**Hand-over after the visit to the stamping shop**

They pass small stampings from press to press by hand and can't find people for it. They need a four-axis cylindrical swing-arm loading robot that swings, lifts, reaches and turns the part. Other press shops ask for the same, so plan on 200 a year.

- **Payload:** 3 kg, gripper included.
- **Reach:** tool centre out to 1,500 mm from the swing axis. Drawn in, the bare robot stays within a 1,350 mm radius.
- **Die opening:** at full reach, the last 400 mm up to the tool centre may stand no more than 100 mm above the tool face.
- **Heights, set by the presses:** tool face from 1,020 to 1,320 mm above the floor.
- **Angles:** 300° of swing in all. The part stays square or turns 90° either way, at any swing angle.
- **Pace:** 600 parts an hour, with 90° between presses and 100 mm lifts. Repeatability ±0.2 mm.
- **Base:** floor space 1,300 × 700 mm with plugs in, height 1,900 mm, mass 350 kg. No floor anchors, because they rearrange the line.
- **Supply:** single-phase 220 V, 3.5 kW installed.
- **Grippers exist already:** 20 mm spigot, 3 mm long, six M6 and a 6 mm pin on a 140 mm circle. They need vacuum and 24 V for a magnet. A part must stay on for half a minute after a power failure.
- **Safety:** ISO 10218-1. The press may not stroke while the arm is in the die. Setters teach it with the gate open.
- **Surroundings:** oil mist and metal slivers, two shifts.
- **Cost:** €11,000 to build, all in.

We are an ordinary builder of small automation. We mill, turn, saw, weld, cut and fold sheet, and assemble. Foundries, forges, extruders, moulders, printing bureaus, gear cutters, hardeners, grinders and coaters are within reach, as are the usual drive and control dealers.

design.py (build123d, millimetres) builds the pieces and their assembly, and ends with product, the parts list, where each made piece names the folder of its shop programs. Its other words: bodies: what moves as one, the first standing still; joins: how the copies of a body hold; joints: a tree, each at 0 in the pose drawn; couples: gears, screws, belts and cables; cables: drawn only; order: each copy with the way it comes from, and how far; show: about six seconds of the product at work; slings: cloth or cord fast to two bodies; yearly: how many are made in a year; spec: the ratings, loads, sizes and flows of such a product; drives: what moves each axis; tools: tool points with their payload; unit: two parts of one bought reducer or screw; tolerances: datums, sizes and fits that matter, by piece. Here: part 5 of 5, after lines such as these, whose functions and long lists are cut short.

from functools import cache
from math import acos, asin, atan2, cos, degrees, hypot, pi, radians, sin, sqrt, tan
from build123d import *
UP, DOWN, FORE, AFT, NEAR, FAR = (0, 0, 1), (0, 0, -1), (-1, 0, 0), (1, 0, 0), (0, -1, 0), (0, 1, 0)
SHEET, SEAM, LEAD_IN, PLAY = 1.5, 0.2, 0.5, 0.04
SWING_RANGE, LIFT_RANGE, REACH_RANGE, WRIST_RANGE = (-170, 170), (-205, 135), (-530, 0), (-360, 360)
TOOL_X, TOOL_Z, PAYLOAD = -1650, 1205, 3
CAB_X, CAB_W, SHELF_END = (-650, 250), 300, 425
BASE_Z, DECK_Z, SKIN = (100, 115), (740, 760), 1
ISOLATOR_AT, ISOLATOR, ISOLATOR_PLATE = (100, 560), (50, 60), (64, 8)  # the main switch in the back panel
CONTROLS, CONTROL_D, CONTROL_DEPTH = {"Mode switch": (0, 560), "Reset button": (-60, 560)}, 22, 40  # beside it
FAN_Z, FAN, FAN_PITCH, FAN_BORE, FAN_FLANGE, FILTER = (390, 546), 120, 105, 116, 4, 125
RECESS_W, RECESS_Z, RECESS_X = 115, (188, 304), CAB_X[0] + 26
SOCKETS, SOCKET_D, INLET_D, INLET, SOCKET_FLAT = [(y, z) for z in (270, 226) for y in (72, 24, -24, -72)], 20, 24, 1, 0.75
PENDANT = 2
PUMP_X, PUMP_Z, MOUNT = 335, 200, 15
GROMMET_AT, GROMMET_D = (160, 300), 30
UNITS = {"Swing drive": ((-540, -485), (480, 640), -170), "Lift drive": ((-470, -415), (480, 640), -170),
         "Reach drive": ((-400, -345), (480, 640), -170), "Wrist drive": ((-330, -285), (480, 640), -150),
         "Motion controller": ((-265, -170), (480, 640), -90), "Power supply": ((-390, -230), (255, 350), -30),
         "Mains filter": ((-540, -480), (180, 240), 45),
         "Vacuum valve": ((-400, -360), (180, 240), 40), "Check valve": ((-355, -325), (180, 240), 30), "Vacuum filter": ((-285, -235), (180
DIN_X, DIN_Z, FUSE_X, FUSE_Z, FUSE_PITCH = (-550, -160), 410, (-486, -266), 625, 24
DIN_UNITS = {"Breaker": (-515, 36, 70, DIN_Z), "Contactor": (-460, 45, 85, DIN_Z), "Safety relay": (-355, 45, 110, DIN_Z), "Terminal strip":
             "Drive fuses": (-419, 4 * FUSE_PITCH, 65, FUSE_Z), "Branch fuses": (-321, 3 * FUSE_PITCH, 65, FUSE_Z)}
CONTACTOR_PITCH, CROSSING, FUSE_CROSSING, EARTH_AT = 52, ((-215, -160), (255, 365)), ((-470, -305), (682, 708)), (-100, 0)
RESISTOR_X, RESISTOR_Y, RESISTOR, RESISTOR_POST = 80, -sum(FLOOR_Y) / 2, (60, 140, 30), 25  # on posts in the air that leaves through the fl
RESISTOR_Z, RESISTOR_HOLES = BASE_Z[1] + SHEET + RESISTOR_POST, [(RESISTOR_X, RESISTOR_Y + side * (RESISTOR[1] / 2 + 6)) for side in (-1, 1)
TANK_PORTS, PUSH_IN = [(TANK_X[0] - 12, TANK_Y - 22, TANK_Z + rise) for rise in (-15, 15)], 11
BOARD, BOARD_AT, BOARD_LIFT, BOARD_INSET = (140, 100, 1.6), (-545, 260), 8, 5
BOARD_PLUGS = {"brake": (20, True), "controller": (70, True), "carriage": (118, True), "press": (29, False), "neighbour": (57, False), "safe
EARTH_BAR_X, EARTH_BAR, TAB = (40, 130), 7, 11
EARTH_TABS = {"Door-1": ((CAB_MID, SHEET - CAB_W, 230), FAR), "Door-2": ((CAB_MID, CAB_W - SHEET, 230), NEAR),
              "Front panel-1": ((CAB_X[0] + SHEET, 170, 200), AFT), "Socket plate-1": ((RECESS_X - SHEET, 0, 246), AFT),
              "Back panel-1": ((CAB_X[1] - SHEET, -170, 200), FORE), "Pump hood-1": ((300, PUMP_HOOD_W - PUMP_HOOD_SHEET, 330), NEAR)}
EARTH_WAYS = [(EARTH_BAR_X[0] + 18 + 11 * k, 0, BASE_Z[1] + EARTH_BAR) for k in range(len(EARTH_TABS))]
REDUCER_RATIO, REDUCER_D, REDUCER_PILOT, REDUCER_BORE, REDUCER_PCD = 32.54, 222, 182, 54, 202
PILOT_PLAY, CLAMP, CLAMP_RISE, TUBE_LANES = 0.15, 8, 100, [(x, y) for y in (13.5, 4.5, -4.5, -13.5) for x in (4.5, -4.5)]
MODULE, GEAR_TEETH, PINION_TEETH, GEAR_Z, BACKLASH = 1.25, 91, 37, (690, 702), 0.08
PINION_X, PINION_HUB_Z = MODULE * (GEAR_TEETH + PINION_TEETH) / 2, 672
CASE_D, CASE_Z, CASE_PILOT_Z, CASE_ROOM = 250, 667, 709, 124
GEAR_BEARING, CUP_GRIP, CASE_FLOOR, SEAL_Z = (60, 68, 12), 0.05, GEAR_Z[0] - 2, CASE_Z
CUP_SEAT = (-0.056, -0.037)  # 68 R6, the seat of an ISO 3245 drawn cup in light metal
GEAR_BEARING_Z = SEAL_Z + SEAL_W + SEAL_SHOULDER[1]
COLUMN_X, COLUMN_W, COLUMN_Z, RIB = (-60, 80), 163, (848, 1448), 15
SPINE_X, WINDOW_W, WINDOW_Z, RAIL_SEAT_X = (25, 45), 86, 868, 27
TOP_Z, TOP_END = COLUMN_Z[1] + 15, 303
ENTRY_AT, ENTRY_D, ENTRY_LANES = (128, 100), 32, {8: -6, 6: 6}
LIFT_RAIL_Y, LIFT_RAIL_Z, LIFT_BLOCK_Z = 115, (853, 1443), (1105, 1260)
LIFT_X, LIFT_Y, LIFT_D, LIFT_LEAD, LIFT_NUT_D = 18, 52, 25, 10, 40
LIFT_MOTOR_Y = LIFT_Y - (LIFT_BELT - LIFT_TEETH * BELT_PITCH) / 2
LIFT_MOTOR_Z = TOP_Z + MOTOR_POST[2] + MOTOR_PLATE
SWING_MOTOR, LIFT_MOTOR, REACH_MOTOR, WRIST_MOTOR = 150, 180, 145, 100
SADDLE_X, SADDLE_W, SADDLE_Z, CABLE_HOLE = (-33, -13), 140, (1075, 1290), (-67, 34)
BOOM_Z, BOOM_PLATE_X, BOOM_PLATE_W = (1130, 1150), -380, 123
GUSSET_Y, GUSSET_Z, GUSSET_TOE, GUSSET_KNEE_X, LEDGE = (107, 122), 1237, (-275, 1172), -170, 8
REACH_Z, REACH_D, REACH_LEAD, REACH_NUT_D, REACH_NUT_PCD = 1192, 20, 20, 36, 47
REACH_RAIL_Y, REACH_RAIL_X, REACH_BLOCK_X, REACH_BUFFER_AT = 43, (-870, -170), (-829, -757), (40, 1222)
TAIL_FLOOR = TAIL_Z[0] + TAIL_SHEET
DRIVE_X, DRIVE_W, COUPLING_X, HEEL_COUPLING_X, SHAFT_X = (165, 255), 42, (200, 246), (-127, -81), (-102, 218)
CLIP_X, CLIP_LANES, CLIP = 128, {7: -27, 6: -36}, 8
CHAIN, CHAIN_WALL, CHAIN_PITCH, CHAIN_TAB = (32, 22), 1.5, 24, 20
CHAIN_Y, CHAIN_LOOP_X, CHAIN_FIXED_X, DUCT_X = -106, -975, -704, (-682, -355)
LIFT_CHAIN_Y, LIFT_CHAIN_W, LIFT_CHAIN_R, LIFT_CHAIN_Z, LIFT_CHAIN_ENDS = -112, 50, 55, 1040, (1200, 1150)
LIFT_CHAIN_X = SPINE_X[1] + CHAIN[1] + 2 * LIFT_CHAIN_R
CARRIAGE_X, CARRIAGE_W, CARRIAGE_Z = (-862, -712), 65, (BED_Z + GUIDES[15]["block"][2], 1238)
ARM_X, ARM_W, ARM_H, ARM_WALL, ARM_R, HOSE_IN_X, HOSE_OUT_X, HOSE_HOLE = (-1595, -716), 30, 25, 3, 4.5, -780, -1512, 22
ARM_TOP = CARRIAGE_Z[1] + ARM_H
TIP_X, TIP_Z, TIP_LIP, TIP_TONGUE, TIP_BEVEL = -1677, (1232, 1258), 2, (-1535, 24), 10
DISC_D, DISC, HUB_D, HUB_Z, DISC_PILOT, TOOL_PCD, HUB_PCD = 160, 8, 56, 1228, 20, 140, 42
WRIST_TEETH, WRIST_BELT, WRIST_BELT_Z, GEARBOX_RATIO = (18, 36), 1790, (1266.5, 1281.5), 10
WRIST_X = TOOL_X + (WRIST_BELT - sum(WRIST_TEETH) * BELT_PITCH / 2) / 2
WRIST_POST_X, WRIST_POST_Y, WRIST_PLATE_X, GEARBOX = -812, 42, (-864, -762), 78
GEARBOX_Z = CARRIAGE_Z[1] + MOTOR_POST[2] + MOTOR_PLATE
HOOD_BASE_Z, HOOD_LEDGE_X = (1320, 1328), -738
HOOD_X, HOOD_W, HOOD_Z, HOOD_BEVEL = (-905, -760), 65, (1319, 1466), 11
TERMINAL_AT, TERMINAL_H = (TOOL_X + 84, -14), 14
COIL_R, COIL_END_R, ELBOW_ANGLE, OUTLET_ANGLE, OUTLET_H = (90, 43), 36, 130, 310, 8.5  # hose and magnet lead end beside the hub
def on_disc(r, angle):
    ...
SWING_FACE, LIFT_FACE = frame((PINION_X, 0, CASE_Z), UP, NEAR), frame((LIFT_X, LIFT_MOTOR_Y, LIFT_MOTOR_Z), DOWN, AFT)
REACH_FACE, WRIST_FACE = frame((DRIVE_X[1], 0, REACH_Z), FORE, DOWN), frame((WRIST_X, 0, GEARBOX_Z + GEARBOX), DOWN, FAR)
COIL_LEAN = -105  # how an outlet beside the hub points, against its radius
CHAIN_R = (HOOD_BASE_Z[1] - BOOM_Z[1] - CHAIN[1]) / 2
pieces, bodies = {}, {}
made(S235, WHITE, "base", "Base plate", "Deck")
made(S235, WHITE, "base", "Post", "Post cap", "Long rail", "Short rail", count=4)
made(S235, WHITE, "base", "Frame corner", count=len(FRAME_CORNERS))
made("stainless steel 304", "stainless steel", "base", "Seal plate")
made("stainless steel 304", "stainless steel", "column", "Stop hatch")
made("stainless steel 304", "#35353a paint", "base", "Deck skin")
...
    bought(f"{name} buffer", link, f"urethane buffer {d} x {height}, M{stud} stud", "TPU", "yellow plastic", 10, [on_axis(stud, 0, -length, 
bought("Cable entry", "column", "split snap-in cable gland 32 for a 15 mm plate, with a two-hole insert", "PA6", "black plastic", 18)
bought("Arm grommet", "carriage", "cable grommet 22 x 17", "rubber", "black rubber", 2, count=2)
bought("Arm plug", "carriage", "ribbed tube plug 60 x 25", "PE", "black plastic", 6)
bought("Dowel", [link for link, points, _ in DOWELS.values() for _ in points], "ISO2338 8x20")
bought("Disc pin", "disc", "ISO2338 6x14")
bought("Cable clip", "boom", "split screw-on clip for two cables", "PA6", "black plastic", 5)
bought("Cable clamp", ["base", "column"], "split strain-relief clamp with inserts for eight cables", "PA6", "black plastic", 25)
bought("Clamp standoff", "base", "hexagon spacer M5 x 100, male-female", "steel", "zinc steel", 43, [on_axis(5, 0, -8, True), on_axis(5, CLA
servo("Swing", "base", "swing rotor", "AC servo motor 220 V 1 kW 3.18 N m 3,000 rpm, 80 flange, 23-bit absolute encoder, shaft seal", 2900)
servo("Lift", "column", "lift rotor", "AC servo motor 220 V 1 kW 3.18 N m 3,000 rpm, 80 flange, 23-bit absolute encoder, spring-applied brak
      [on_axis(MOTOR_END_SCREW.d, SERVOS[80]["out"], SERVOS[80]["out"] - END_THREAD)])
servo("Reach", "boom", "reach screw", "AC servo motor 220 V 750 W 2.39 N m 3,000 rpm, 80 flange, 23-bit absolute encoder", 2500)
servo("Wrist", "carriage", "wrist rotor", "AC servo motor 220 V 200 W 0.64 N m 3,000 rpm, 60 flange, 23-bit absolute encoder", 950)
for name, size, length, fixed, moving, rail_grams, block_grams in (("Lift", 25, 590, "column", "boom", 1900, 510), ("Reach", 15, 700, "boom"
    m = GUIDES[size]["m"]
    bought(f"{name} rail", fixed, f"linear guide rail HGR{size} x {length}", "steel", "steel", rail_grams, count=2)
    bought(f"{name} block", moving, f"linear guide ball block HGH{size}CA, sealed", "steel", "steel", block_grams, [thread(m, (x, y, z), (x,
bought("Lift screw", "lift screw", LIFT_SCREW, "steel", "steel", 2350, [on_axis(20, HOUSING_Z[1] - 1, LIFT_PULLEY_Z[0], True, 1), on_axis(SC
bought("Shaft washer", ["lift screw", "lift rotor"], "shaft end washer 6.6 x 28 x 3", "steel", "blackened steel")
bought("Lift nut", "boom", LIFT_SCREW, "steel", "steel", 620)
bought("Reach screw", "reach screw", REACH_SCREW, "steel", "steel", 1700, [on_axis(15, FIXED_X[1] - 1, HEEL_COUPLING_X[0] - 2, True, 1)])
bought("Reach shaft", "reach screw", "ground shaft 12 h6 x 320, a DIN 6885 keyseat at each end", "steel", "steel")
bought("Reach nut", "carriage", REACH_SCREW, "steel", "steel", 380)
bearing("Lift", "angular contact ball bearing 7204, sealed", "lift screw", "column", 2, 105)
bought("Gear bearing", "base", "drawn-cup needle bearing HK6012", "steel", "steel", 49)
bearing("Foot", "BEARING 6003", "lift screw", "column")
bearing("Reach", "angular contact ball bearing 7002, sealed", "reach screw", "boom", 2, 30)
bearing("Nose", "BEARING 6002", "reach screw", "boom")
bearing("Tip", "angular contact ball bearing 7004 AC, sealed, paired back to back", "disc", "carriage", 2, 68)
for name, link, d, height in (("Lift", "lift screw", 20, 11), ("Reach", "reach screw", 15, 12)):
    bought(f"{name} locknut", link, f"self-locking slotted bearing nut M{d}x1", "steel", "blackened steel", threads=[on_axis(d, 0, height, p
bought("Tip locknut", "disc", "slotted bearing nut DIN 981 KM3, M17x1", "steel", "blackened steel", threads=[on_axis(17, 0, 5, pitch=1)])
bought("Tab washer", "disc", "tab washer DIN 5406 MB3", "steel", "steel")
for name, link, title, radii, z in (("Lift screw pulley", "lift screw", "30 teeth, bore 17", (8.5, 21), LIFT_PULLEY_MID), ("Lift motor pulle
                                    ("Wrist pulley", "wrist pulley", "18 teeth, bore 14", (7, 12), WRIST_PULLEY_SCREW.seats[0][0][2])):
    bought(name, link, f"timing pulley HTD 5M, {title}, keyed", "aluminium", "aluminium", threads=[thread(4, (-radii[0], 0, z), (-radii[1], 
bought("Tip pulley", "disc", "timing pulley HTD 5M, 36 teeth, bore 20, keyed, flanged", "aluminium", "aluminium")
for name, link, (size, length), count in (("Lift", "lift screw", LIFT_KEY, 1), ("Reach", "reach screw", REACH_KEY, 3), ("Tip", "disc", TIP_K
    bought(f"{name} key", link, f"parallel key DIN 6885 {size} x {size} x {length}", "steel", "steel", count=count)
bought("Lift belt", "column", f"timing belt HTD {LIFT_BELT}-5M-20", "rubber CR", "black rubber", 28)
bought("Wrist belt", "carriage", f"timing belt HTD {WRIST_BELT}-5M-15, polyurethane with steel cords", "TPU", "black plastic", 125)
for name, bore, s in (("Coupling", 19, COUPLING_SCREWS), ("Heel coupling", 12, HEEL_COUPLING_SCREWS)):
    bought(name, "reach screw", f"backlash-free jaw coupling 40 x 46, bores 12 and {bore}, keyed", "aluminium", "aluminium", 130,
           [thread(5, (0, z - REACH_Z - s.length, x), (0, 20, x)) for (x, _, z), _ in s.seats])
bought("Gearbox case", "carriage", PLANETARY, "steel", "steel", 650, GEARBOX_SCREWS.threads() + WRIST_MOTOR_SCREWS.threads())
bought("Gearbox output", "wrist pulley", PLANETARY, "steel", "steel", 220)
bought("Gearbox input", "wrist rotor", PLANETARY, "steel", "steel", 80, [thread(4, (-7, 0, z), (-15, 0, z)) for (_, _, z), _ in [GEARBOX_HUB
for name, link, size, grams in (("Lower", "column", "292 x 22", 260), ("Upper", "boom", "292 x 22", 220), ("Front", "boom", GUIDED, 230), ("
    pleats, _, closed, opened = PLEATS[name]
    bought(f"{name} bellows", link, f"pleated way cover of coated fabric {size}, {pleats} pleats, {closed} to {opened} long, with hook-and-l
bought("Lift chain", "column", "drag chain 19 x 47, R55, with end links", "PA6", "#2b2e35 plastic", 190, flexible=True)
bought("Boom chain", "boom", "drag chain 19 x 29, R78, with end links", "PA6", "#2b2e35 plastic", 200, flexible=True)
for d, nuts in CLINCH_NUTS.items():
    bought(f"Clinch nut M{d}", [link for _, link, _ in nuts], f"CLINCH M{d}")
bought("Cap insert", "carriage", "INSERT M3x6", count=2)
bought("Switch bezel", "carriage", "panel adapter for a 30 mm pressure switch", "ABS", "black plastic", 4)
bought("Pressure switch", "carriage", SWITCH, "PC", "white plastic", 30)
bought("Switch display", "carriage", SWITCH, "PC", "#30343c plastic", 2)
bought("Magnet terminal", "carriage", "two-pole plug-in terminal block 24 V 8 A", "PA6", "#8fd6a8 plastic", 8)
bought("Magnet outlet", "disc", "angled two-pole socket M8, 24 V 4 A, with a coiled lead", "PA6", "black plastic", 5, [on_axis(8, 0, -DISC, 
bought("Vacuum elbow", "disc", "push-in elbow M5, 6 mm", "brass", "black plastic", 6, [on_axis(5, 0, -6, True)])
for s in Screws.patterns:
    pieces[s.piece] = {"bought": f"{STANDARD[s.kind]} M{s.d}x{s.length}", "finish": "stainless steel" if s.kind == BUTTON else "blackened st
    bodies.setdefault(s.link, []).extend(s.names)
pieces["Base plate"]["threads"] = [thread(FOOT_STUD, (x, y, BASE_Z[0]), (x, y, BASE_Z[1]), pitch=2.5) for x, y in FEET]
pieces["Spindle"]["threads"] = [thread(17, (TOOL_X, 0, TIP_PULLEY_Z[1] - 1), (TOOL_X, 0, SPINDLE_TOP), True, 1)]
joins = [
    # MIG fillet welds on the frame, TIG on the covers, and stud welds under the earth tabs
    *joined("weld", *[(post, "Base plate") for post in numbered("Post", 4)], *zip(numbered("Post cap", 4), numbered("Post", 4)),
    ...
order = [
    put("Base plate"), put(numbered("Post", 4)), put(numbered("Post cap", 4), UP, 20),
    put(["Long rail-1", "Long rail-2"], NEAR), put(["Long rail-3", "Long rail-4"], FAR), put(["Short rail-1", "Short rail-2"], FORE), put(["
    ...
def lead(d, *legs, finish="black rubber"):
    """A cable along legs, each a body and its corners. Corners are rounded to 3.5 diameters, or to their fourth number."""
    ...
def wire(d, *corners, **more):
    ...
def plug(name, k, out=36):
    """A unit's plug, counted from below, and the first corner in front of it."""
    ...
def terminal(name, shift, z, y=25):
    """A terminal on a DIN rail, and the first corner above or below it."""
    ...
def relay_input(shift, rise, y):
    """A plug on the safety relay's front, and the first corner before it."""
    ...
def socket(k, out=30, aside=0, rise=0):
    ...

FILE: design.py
def board(name, z):
    """A plug on the interface board's upper or lower edge, and the first corner beyond it."""
    x, upper = BOARD_PLUGS[name]
    return [(BOARD_AT[0] + x, -BOARD_LIFT - 6, v) for v in (BOARD_AT[1] + (BOARD[1] - 2 if upper else 2), z)]


def crossing(k, y, x=-195):
    """From the terminal strip through the backplate's window to the drives' side."""
    z = 342 - 9 * k
    return [*terminal("Terminal strip", 16 - 9 * k, z), (x, 25, z), (x, y, z)]


def fused(name, k, y):
    """From a fuse, counted from the front, through the backplate's upper window."""
    way = terminal(name, FUSE_PITCH * (k + 0.5) - DIN_UNITS[name][1] / 2, sum(FUSE_CROSSING[1]) / 2)
    return [*way, (way[-1][0], y, way[-1][2])]


def drive_feed(k, name):
    way, (x, z, _) = fused("Drive fuses", k, -35), UNITS[name]
    return wire(7, *way, (sum(x) / 2, -90, way[-1][2]), (sum(x) / 2, -90, z[1]))


def from_drive(name, k):
    return plug(name, k, 24 + 12 * k)


def swing_lead(d, k, z):
    way, low = from_drive("Swing drive", k), 350 + 9 * k
    return wire(d, *way, (*way[-1][:2], low), (PINION_X, way[-1][1], low), (PINION_X, -130 + 20 * k, z), (PINION_X, -52, z))


def bond(panel, *corners):
    """A panel's own earth lead, from the earth bar to its tab."""
    k, (at, way) = list(EARTH_TABS).index(panel), EARTH_TABS[panel]
    x, y, _ = EARTH_WAYS[k]
    return wire(3, EARTH_WAYS[k], (x, y, 150 + 4 * k), *corners, *[tuple(Vector(at) + Vector(way) * out) for out in (TAB + 25, TAB)], finish=EARTH)


def through_swing(slot, start):
    """Between the two clamps, where 625 mm of slack line take the twist, and round to the back of the spine's far leg."""
    row, layer = divmod(slot, 2)
    (x, y), z = TUBE_LANES[slot], 128 + 8.5 * slot
    turn, riser, sill = SPINE_X[1] + 11 + 9 * row, 121 - 9 * layer, WINDOW_Z + 16 + 9 * layer
    return [("base", *start, (*start[-1][:2], z), (x, start[-1][1], z), (x, y, z), (x, y, 250), (x - 24, y, 350, 200), (x, y, 450, 200)),
            ("column", (x, y, COLUMN_Z[0]), (x, y, sill), (turn, y, sill), (turn, riser, sill), (turn, riser, 1250))]


def to_boom(slot, start, lane):
    """Over the tail's way and through the lift chain."""
    legs, y, r = through_swing(slot, start), LIFT_CHAIN_Y + lane, LIFT_CHAIN_R
    x0, x1, top = SPINE_X[1] + CHAIN[1] / 2, LIFT_CHAIN_X - CHAIN[1] / 2, 1400 - lane
    return [*legs, ("column", (*legs[-1][-1][:2], top), (x0, y, top), (x0, y, LIFT_CHAIN_Z - r, r)), ("boom", (x1, y, LIFT_CHAIN_Z - r, r), (x1, y, 1190))]


def to_lift_motor(d, slot, k, z):
    legs, x = through_swing(slot, from_drive("Lift drive", k)), ENTRY_AT[0] + ENTRY_LANES[d]
    return lead(d, *legs, ("column", (x, ENTRY_AT[1], 1420), (x, ENTRY_AT[1], 1500), (x, LIFT_MOTOR_Y, 1580), (x, LIFT_MOTOR_Y, z), (LIFT_X + 52, LIFT_MOTOR_Y, z)))


def to_reach_motor(d, slot, k, lane, y, *end):
    """Down through the clip beside the reach shaft, and under the housing."""
    legs, z, floor = to_boom(slot, from_drive("Reach drive", k), lane), 1240 + 9 * k, TAIL_FLOOR + 6.5
    return lead(d, *legs, ("boom", (*legs[-1][-1][:2], z), (CLIP_X, CLIP_LANES[d], z), (CLIP_X, CLIP_LANES[d], floor), (DRIVE_X[0] - 5, y, floor), *end))


def to_hood(d, slot, start, lanes, pair, *end, **more):
    """Through the saddle, the duct and the boom chain, and in a loop into the carriage hood."""
    legs, y, (u, v) = to_boom(slot, start, lanes[0]), CHAIN_Y + lanes[1], pair
    low, high, x = BOOM_Z[1] + CHAIN[1] / 2, HOOD_BASE_Z[1] - CHAIN[1] / 2, CHAIN_LOOP_X - CHAIN_R
    side, loop = CABLE_HOLE[0] + u, lanes[1] / 2
    return lead(d, *legs, ("boom", (*legs[-1][-1][:2], 1226 + v), (105, side, 1226 + v), (40, side, REACH_Z + v), (-55, side, REACH_Z + v), (-150, -86 + u, low + 3 + v),
                           (GUSSET_TOE[0], -86 + u, low + 3 + v), (DUCT_X[1] + 12, y, low), (x, y, low, CHAIN_R)),
                ("carriage", (x, y, high, CHAIN_R), (-915, y, high), (-870, y, 1299 + loop), (-824 - loop, y, 1299 + loop), (-828 - loop, -92 + loop, 1346 + v),
                 (-878 + u, -72, 1346 + v), (-882 + u, -30, 1346 + v), *end), **more)


def down_the_arm(start, y, z):
    """In at the first grommet, and out through the second on a slant."""
    x, inside, slant = HOSE_IN_X + 3, ARM_TOP - 12, 0.6
    leaving = [(HOSE_OUT_X + slant * (height - CARRIAGE_Z[1] - 2), y, height) for height in (inside, z)]
    return [start, (start[0], y, start[2]), (x, y, GEARBOX_Z + 20), (x, y, inside), *leaving]


def coiled(d, start, first, angle, z, *ends):
    """A heat-set flat spiral from the arm to the outlet at that angle beside the hub. Like a clock spring it takes a turn either
    way: the hose's five turns, 2.1 m, close to radii 36 to 73 and open to 74 to 93."""
    angles = range(first, angle + 5 * 360 - 60, 45)
    radii = [COIL_R[0] + (COIL_R[1] - COIL_R[0]) * k / (len(angles) - 1) for k in range(len(angles))]
    turns = [(*on_disc(r / cos(pi / 8), a), z, r) for r, a in zip(radii, angles)]
    outlet = Pos(*on_disc(COIL_END_R, angle)) * Rot(0, 0, angle + COIL_LEAN)
    return lead(d, ("carriage", *start), ("disc", *turns, *[tuple((outlet * Pos(s, 0, height)).position) for s, height in ends]))


def along_the_drives(d, y, z, *start):
    """From a terminal to the wrist drive, and on from drive to drive, above or below them."""
    xs = [sum(UNITS[f"{name} drive"][0]) / 2 for name in ("Wrist", "Reach", "Lift", "Swing")]
    edge = min(UNITS["Swing drive"][1], key=lambda v: abs(v - z))
    first = wire(d, *start, (start[-1][0], y, z), (xs[0] + 8, y, z), (xs[0] + 8, y, edge))
    return [first, *[wire(d, (a - 8, y, edge), (a - 8, y, z), (b + 8, y, z), (b + 8, y, edge)) for a, b in zip(xs, xs[1:])]]


def from_resistor(shift):
    return [(RESISTOR_X + shift, RESISTOR_Y + RESISTOR[1] / 2 + out, RESISTOR_Z + 18) for out in (0, 20)]


# Mains, 220 V 16 A: M24 inlet, padlockable main switch, breaker C16, filter, all on 2.5 mm2. Each branch has its own fuse.
#   Always on, over the terminal strip and the branch fuses, on 3 x 0.75 mm2: the drives' control stages (gG 4 A, a line from
#   drive to drive), the 24 V supply (gG 4 A) and the pump (2.8 A, aM 4 A). Behind two 25 A contactors in series and the drive
#   fuses, on 3 x 1.5 mm2: the power stages of swing, lift and reach (gG 10 A each) and of the wrist (gG 4 A).
# 24 V 6.5 A from the supply, over the terminal strip: controller 0.5 A, pendant 0.4 A (a fused terminal, 1 A), fans 0.5 A,
#   safety relay, coils and STO 0.7 A, and the interface board with the lift brake 0.5 A, magnet 1 A, valve 0.2 A and vacuum
#   switch 0.05 A: 3.9 A in all.
# Pendant, 12 poles: 24 V and 0 V from the terminal strip, an RS-485 pair to the controller, and two channels each of its stop
#   button and of its three-position enabling switch to the safety relay. Like the fence, it stands apart and is left out.
# Swing and lift motors: own drive, 7.6 A and 23 A peak, 4 x 1 mm2. Reach: 5.5 and 17 A, 4 x 0.75 mm2. Wrist: 1.6 and
#   5.8 A, 4 x 0.5 mm2. Each encoder: own screened cable to its drive, 5 V, with the backup cell at the drive's plug.
#   The drives hang on the controller's bus. The eight lines up the column are torsion grade, 360 degrees a metre.
# Braking resistor: lift drive's chopper, which the swing and reach drives share over their linked DC buses; 90 W on average.
#   Its thermostat lies in the common return of both contactor coils. When it opens, as after a shorted chopper, the power
#   stages lose the mains, and the safety relay, which reads the mirror contacts, trips and stays off until it is reset.
# Safety relay: the pendant's stop and the line stop always act. The mode key, on two channels, chooses the third guard.
#   AUTO: the fence switch. TEACH: the enabling switch; the gate may stand open, the press's permit stays open, and a signal
#   output holds the controller to 250 mm/s at the tool. Turning the key stops the robot.
#   Nothing re-arms by itself: a reset button must be pressed and let go, with both mirror contacts closed. In AUTO that is the
#   one outside the gate, on the fence socket's 7 poles; in TEACH, the one beside the key. Every stop is of category 1.
#   At once its two instant contacts open both lines of the press's permit, and its signal output makes the controller
#   brake all axes (the swing in 0.25 s and 25 degrees). After 0.5 s its two delayed contacts cut the two STO inputs of
#   every drive, one contactor each, and the lift brake.
#   A drive without power or enable shorts its motor through its dynamic brake.
# Lift brake: delayed channel A feeds the contact of relay K1 and channel B its coil, so either drops it; two more cores
#   in the lift motor's cable, and a suppressor that lets it fall in at once.
# Press: two permit lines, each through an instant contact of the safety relay and a force-guided relay (K3, K4) whose
#   break contacts the controller reads back at every stroke. Ram-at-top comes on two isolated inputs, neighbour-clear on one.
# Magnet: the gripper's is permanent and lets go only while relay K2 feeds it. Vacuum switch: input of the board. Both
#   share one cable as far as the carriage hood.
# Air, as it flows: elbow on the disc, 6 mm hose, vacuum switch, 8 mm hose, filter, 3/2 valve, reservoir, check valve, pump.
#   The filter keeps oil and slivers off both seats. At rest the valve joins the cups to the reservoir, whose 2 l with the hoses
#   keep the blank on without power, for a minute at a leak of 1 l/min; a controller output vents the cups.
# Earth: terminal strip to the frame's own screw, a lead from the earth bar to each panel, and a core to each motor's frame.
SWITCH_BACK, FAN_BACK, BLUE, EARTH = 22 - HOOD_W, CAB_X[0] + SHEET + 36, "#2f6fd0 plastic", "#9ab52a plastic"
ISOLATOR_BACK, TERMINAL_Z = CAB_X[1] - SHEET - ISOLATOR[1], CARRIAGE_Z[1] - TERMINAL_H
cables = [
    wire(10, (RECESS_X - 89.5, *SOCKETS[INLET]), (-745, *SOCKETS[INLET], 50), (-800, 90, 150, 150), (-810, 170, 5, 90), (-780, 420, 5)),
    wire(7, (RECESS_X - 89.5, *SOCKETS[PENDANT]), (-745, *SOCKETS[PENDANT], 50), (-812, 80, 150, 150), (-824, 170, 3.5, 90), (-796, 420, 3.5)),
    wire(9, *socket(INLET, 40), (-560, 215, 330), (100, 215, 330), *[(x, ISOLATOR_AT[0], ISOLATOR_AT[1] - 14) for x in (120, ISOLATOR_BACK)]),
    wire(9, *[(x, ISOLATOR_AT[0], ISOLATOR_AT[1] + 14) for x in (ISOLATOR_BACK, 110)], (80, 200, 345), (-450, 200, 345), (-515, 90, 318), *terminal("Breaker", 0, 318)[::-1]),
    wire(7, *terminal("Breaker", 0, 490), (-515, 135, 490), *plug("Mains filter", 3, 80)[::-1]),
    wire(7, *plug("Mains filter", 2, 55), (-460, 110, 300), *terminal("Contactor", 0, 320)[::-1]),
    wire(7, *terminal("Contactor", 0, 480), *terminal("Contactor", CONTACTOR_PITCH, 480)[::-1]),
    wire(7, *terminal("Contactor", CONTACTOR_PITCH + 11, 500, 45), *terminal("Drive fuses", 22, 540, 45)[::-1]),
    wire(7, *terminal("Terminal strip", -34, 500, 35), *terminal("Branch fuses", 27, 540, 35)[::-1]),
    wire(7, *plug("Mains filter", 1, 70), (-300, 125, 300), (-310, 125, 485), *terminal("Terminal strip", -50, 485)[::-1]),
    wire(4, *terminal("Terminal strip", 52, 290), (-120, 25, 250), (-50, 0, 160), (-50, 0, BASE_Z[1] + 3), (EARTH_AT[0] + 22, 0, BASE_Z[1] + 3), finish=EARTH),
    bond("Door-1", (-60, -150, 290), (-160, -200, 290)), bond("Door-2", (-60, 150, 290), (-160, 200, 290)), bond("Front panel-1", (60, 170, 158), (-560, 170, 158)),
    bond("Socket plate-1", (70, 180, 162), (-540, 180, 162), (-580, 100, 246)), bond("Back panel-1", (170, -30, 200)),
    bond("Pump hood-1", (190, GROMMET_AT[0] + 8, GROMMET_AT[1]), (275, GROMMET_AT[0] + 8, GROMMET_AT[1])),
    *[drive_feed(k, f"{name} drive") for k, name in enumerate(("Swing", "Lift", "Reach", "Wrist"))],
    *along_the_drives(5, -22, 662, *fused("Branch fuses", 0, -22)),
    wire(6, *fused("Branch fuses", 1, -40), (-275, -40, 695), (-275, -40, 375), (-310, -74, 345), *plug("Power supply", 2)[::-1]),
    wire(5, *crossing(5, -62), *plug("Power supply", 1, 24)[::-1]),
    wire(5, *crossing(6, -45, -175), (-175, -45, 480)),
    wire(5, *crossing(7, -40, -175), (-230, -40, 225), *board("supply", 225)[::-1]),
    *[wire(4, *terminal("Terminal strip", 10 * k, 545 - 12 * k), (-585, 70, 545 - 12 * k), *[(FAN_BACK, y, z + 40) for y in (90, FAN / 2)]) for k, z in enumerate(FAN_Z[::-1])],
    wire(5, *terminal("Terminal strip", -58, 340), *terminal("Safety relay", 5, 340)[::-1]),
    wire(4, *terminal("Safety relay", -5, 335), *terminal("Contactor", CONTACTOR_PITCH, 335)[::-1]),
    wire(4, *terminal("Safety relay", 0, 530), *terminal("Contactor", -14, 530)[::-1]),
    *[wire(5, *socket(k, 30, 4 * (k == PENDANT)), (-575, y - 10, SOCKETS[k][1]), *relay_input(-10, rise, y)[::-1]) for k, y, rise in ((PENDANT, 160, 12), (4, 168, 0), (5, 176, -12))],
    *[wire(5, *[(CAB_X[1] - CONTROL_DEPTH - out, *at) for out in (0, 40)], (140, y, DIN_Z + rise), *relay_input(10, rise, y)[::-1]) for at, y, rise in zip(CONTROLS.values(), (150, 142), (-8, 8))],
    wire(5, *socket(PENDANT, 20, -3, 4), (-585, -70, 392), (-205, -70, 392), (-205, -70, 480)),
    wire(4, *socket(PENDANT, 46, -3, -4), (-566, 62, 262), (-566, 62, 290), (-300, 62, 290), *terminal("Terminal strip", -30, 330, 35)[::-1]),
    *along_the_drives(5, -82, 440, *terminal("Safety relay", 7, 555), (-125, 25, 555), (-125, -82, 555)),
    wire(4, *terminal("Safety relay", -7, 564), (-138, 25, 564), (-138, -45, 564), (UNITS["Motion controller"][0][1], -45, 564)),
    wire(6, *board("safety", 236), (-205, -48, 236), (-205, -20, 264), (-205, 60, 264), (-346, 60, 300), *terminal("Safety relay", 9, 325)[::-1]),
    *[wire(6, *[(sum(UNITS[name][0]) / 2, y, z) for name, z in ((other, 640), (other, 685), ("Lift drive", 685), ("Lift drive", 640))]) for other, y in (("Swing drive", -110), ("Reach drive", -130))],
    *[wire(5, *socket(k, 30), (-575, SOCKETS[k][0], z), (-575, out[1], z), (*out[:2], 460), out, face)
      for n, k, z in ((1, 0, 318), (2, 3, 308)) for face, out in [plug("Motion controller", n, 36 + 12 * n)]],
    *[wire(5, *socket(k, 40), *board(name, z)[::-1]) for k, name, z in ((6, "press", 226), (7, "neighbour", 214))],
    wire(7, *board("controller", 400), (-240, -30, 420), (-240, -30, 480)),
    wire(4, *board("brake", 460), (-455, -40, 460), (-455, -40, 480)),
    *[wire(5, *plug(a, 3, 30), *plug(b, 3, 30)[::-1]) for a, b in zip(list(UNITS)[:4], list(UNITS)[1:5])],
    wire(6, *from_resistor(14), (94, -47.5, 235), (-150, -110, 330), (-442, -110, 330), (-442, -110, 480)),
    wire(4, *from_resistor(-14), (66, -47.5, 255), (-195, -47.5, 333), (-195, 50, 333), *terminal("Contactor", -14, 333, 50)[::-1]),
    wire(4, *terminal("Contactor", 12, 348, 50), *terminal("Contactor", CONTACTOR_PITCH - 12, 348, 50)[::-1]),
    wire(4, *plug("Vacuum valve", 3, 30), (-168, 80, 240), (-168, 30, 268), (-168, -60, 268), (-190, -70, 440), (-190, -70, 480)),
    wire(7, *terminal("Branch fuses", FUSE_PITCH, 700), (-160, 70, 700), (-160, 70, 520), (190, GROMMET_AT[0], GROMMET_AT[1] + 5), (300, GROMMET_AT[0], GROMMET_AT[1] + 5), (PUMP_X + 34, 120, PUMP_Z + 62), (PUMP_X + 34, 60, PUMP_Z + 62)),
    wire(8, (PUMP_X, -30, PUMP_Z + 113), (PUMP_X, 60, PUMP_Z + 113), (PUMP_X - 25, GROMMET_AT[0], GROMMET_AT[1] - 4), (150, GROMMET_AT[0], GROMMET_AT[1] - 4), (-200, 130, 250), *plug("Check valve", 3, 90)[::-1], finish=BLUE),
    *[wire(8, *plug(name, 1, 84), (x, port[1], 210), (x, *port[1:]), (port[0] + PUSH_IN, *port[1:]), finish=BLUE) for name, x, port in zip(("Check valve", "Vacuum valve"), (-185, -215), TANK_PORTS)],
    wire(8, *plug("Vacuum valve", 2, 50), *plug("Vacuum filter", 2, 40)[::-1], finish=BLUE),
    swing_lead(8, 1, CASE_Z - SWING_MOTOR + 41), swing_lead(6, 2, CASE_Z - SWING_MOTOR + 13),
    to_lift_motor(8, 6, 1, LIFT_MOTOR_Z + LIFT_MOTOR - 41), to_lift_motor(6, 7, 2, LIFT_MOTOR_Z + LIFT_MOTOR - 13),
    to_reach_motor(7, 4, 1, 19, -14, (290, -14, TAIL_FLOOR + 6.5), (320, -6, TAIL_FLOOR + 8), (DRIVE_X[1] + REACH_MOTOR - 52, -6, TAIL_FLOOR + 8)),
    to_reach_motor(6, 5, 2, 11.5, -21.5, (300, -21.5, TAIL_FLOOR + 6.5), (DRIVE_X[1] + REACH_MOTOR - 13, -36, TAIL_FLOOR + 8), (DRIVE_X[1] + REACH_MOTOR - 13, -9, TAIL_FLOOR + 8)),
    *[to_hood(6, slot, from_drive("Wrist drive", k), lanes, (u, 4.5), (-882 + u, 0, z - 25), (-882 + u, 36, z), (WRIST_X - x, 36, z))
      for slot, k, lanes, u, x, z in ((2, 1, (-19, -10.5), -4.5, 13, GEARBOX_Z + GEARBOX + WRIST_MOTOR - 41), (3, 2, (4, 4.5), 4.5, 9, GEARBOX_Z + GEARBOX + WRIST_MOTOR - 18))],
    to_hood(8, 0, plug("Vacuum filter", 1, 40), (-11, -3), (-4.5, -4.5), (-886, 53, 1345), (-786, 53, 1393), (-786, SWITCH_BACK, 1393)),
    to_hood(5, 1, [*board("carriage", 380), (-398, -60, 380)], (-3, 11), (4.5, -4.5), (-877, 44, 1342), (-774, 44, 1393), (-774, SWITCH_BACK, 1393)),
    coiled(6, down_the_arm((-785, SWITCH_BACK, 1379), 4, TOOL_Z + DISC + 4), 45, ELBOW_ANGLE, TOOL_Z + DISC + 3, (30, TOOL_Z + DISC + 5), (8, TOOL_Z + DISC + 6)),
    lead(4, ("carriage", *down_the_arm((-774, SWITCH_BACK, 1379), -5, TERMINAL_Z + 4), (TERMINAL_AT[0] + 7, TERMINAL_AT[1] + 9, TERMINAL_Z + 4))),
    coiled(4, [(TERMINAL_AT[0], TERMINAL_AT[1] + s, TERMINAL_Z + 3) for s in (12, 26)], 40, OUTLET_ANGLE, TOOL_Z + DISC + OUTLET_H, *[(s, TOOL_Z + DISC + OUTLET_H) for s in (28, 12)]),
]


def joint(name, on, moves, at, axis, span=None, kind="hinge"):
    return {"name": name, "type": kind, "on": on, "moves": moves, "at": list(at), "axis": list(axis), **({"range": list(span)} if span else {})}


def shaft(name, on, at, axis=UP):
    return joint(name + " turn", on, name, at, axis)


product = {
    "name": "Four-axis cylindrical swing-arm press-loading robot, 3 kg",
    "yearly": 200,

    "pieces": pieces,
    "bodies": bodies,
    "joins": joins,
    "joints": [
        joint("swing", "base", "column", (0, 0, DECK_Z[0]), UP, SWING_RANGE),
        joint("lift", "column", "boom", (RAIL_SEAT_X, 0, sum(LIFT_BLOCK_Z) / 2), UP, LIFT_RANGE, "slide"),
        joint("reach", "boom", "carriage", (sum(REACH_BLOCK_X) / 2, 0, REACH_Z), FORE, REACH_RANGE, "slide"),
        joint("wrist", "carriage", "disc", (TOOL_X, 0, sum(TIP_Z) / 2), UP, WRIST_RANGE),
        shaft("centre gear", "base", (0, 0, CASE_PILOT_Z)), shaft("swing rotor", "base", SWING_FACE.position),
        shaft("lift screw", "column", (LIFT_X, LIFT_Y, TOP_Z)), shaft("lift rotor", "column", LIFT_FACE.position),
        shaft("reach screw", "boom", (DRIVE_X[0], 0, REACH_Z), AFT),
        shaft("wrist pulley", "carriage", (WRIST_X, 0, GEARBOX_Z)), shaft("wrist rotor", "carriage", WRIST_FACE.position),
    ],
    "couples": [
        {"follows": "centre gear turn", "drive": "swing", "ratio": REDUCER_RATIO, "between": ["Reducer input-1", "Reducer output-1"], "unit": True},
        {"follows": "swing rotor turn", "drive": "centre gear turn", "ratio": -GEAR_TEETH / PINION_TEETH, "between": ["Swing pinion-1", "Centre gear-1"]},
        {"follows": "lift screw turn", "drive": "lift", "ratio": -360 / LIFT_LEAD, "between": ["Lift screw-1", "Lift nut-1"], "unit": True},
        {"follows": "lift rotor turn", "drive": "lift screw turn", "between": ["Lift motor pulley-1", "Lift screw pulley-1"], "belt": "Lift belt-1"},
        {"follows": "reach screw turn", "drive": "reach", "ratio": 360 / REACH_LEAD, "between": ["Reach screw-1", "Reach nut-1"], "unit": True},
        {"follows": "wrist pulley turn", "drive": "wrist", "between": ["Wrist pulley-1", "Tip pulley-1"], "belt": "Wrist belt-1"},
        {"follows": "wrist rotor turn", "drive": "wrist pulley turn", "ratio": GEARBOX_RATIO, "between": ["Gearbox input-1", "Gearbox output-1"], "unit": True},
    ],
    # Rated: 3.18 N m x 80 x 0.8; 3.18 N m on a 10 mm lead x 0.9; 2.39 N m on a 20 mm lead x 0.87; 0.64 N m x 20 x 0.8.
    # The wrist's amplifier holds its peak to the 470 N that nine teeth of the belt bear.
    # The lift's amplifier watches for collisions, up and down: 300 N that the move doesn't explain make it brake at peak torque.
    # At 500 mm/s the arm then gives 4.9 mm until it trips, 2.5 mm in the 5 ms that it takes, and 5.1 mm while 4,500 N stop the
    # 183 kg of boom, screw and rotor: 12.5 mm or 760 N, of the 1,070 N that it bears. At 250 mm/s in TEACH it is 450 N.
    "drives": [
        {"joint": "swing", "by": ["Swing motor-1", "Swing rotor-1"], "rated": 200, "peak": 500, "speed": 200},
        {"joint": "lift", "by": ["Lift motor-1", "Lift rotor-1"], "rated": 1800, "peak": 5000, "speed": 500, "brake": True},
        {"joint": "reach", "by": ["Reach motor-1", "Reach rotor-1"], "rated": 650, "peak": 1900, "speed": 1000},
        {"joint": "wrist", "by": ["Wrist motor-1", "Wrist rotor-1"], "rated": 10, "peak": 13, "speed": 720},
    ],
    "tools": [{"on": "Tool disc-1", "at": [TOOL_X, 0, TOOL_Z], "payload_kg": PAYLOAD}],
    "slings": [["Lower bellows-1", "column", "boom"], ["Upper bellows-1", "column", "boom"], ["Front bellows-1", "boom", "carriage"], ["Rear bellows-1", "boom", "carriage"],
               ["Lift chain-1", "column", "boom"], ["Boom chain-1", "boom", "carriage"]],
    "cables": cables,
    "order": order,
    "show": [
        {"move": {"lift": -150}, "seconds": 0.6}, {"move": {"lift": 60}, "seconds": 0.6}, {"move": {"reach": -450}, "seconds": 0.7},
        {"move": {"swing": 90, "wrist": -90}, "seconds": 0.9}, {"move": {"reach": 0}, "seconds": 0.7}, {"move": {"lift": -150}, "seconds": 0.6},
        {"move": {"lift": 60, "reach": -450}, "seconds": 0.7}, {"move": {"swing": -85, "wrist": 85}, "seconds": 1.2}, {"move": {"swing": 0, "wrist": 0, "lift": 0, "reach": 0}, "seconds": 0.9},
    ],
    "tolerances": {"Gear case": {"features": [{"at": [(CUP_GRIP - GEAR_BEARING[1]) / 2, 0, (GEAR_BEARING_Z + CASE_FLOOR) / 2], "size": [round(CUP_GRIP + limit, 3) for limit in CUP_SEAT]}]}},
    "spec": {"grams": 350000, "volts": 220, "watts": 3500, "mates": [["Tool disc-1", f"PCD {TOOL_PCD}"]]},
}
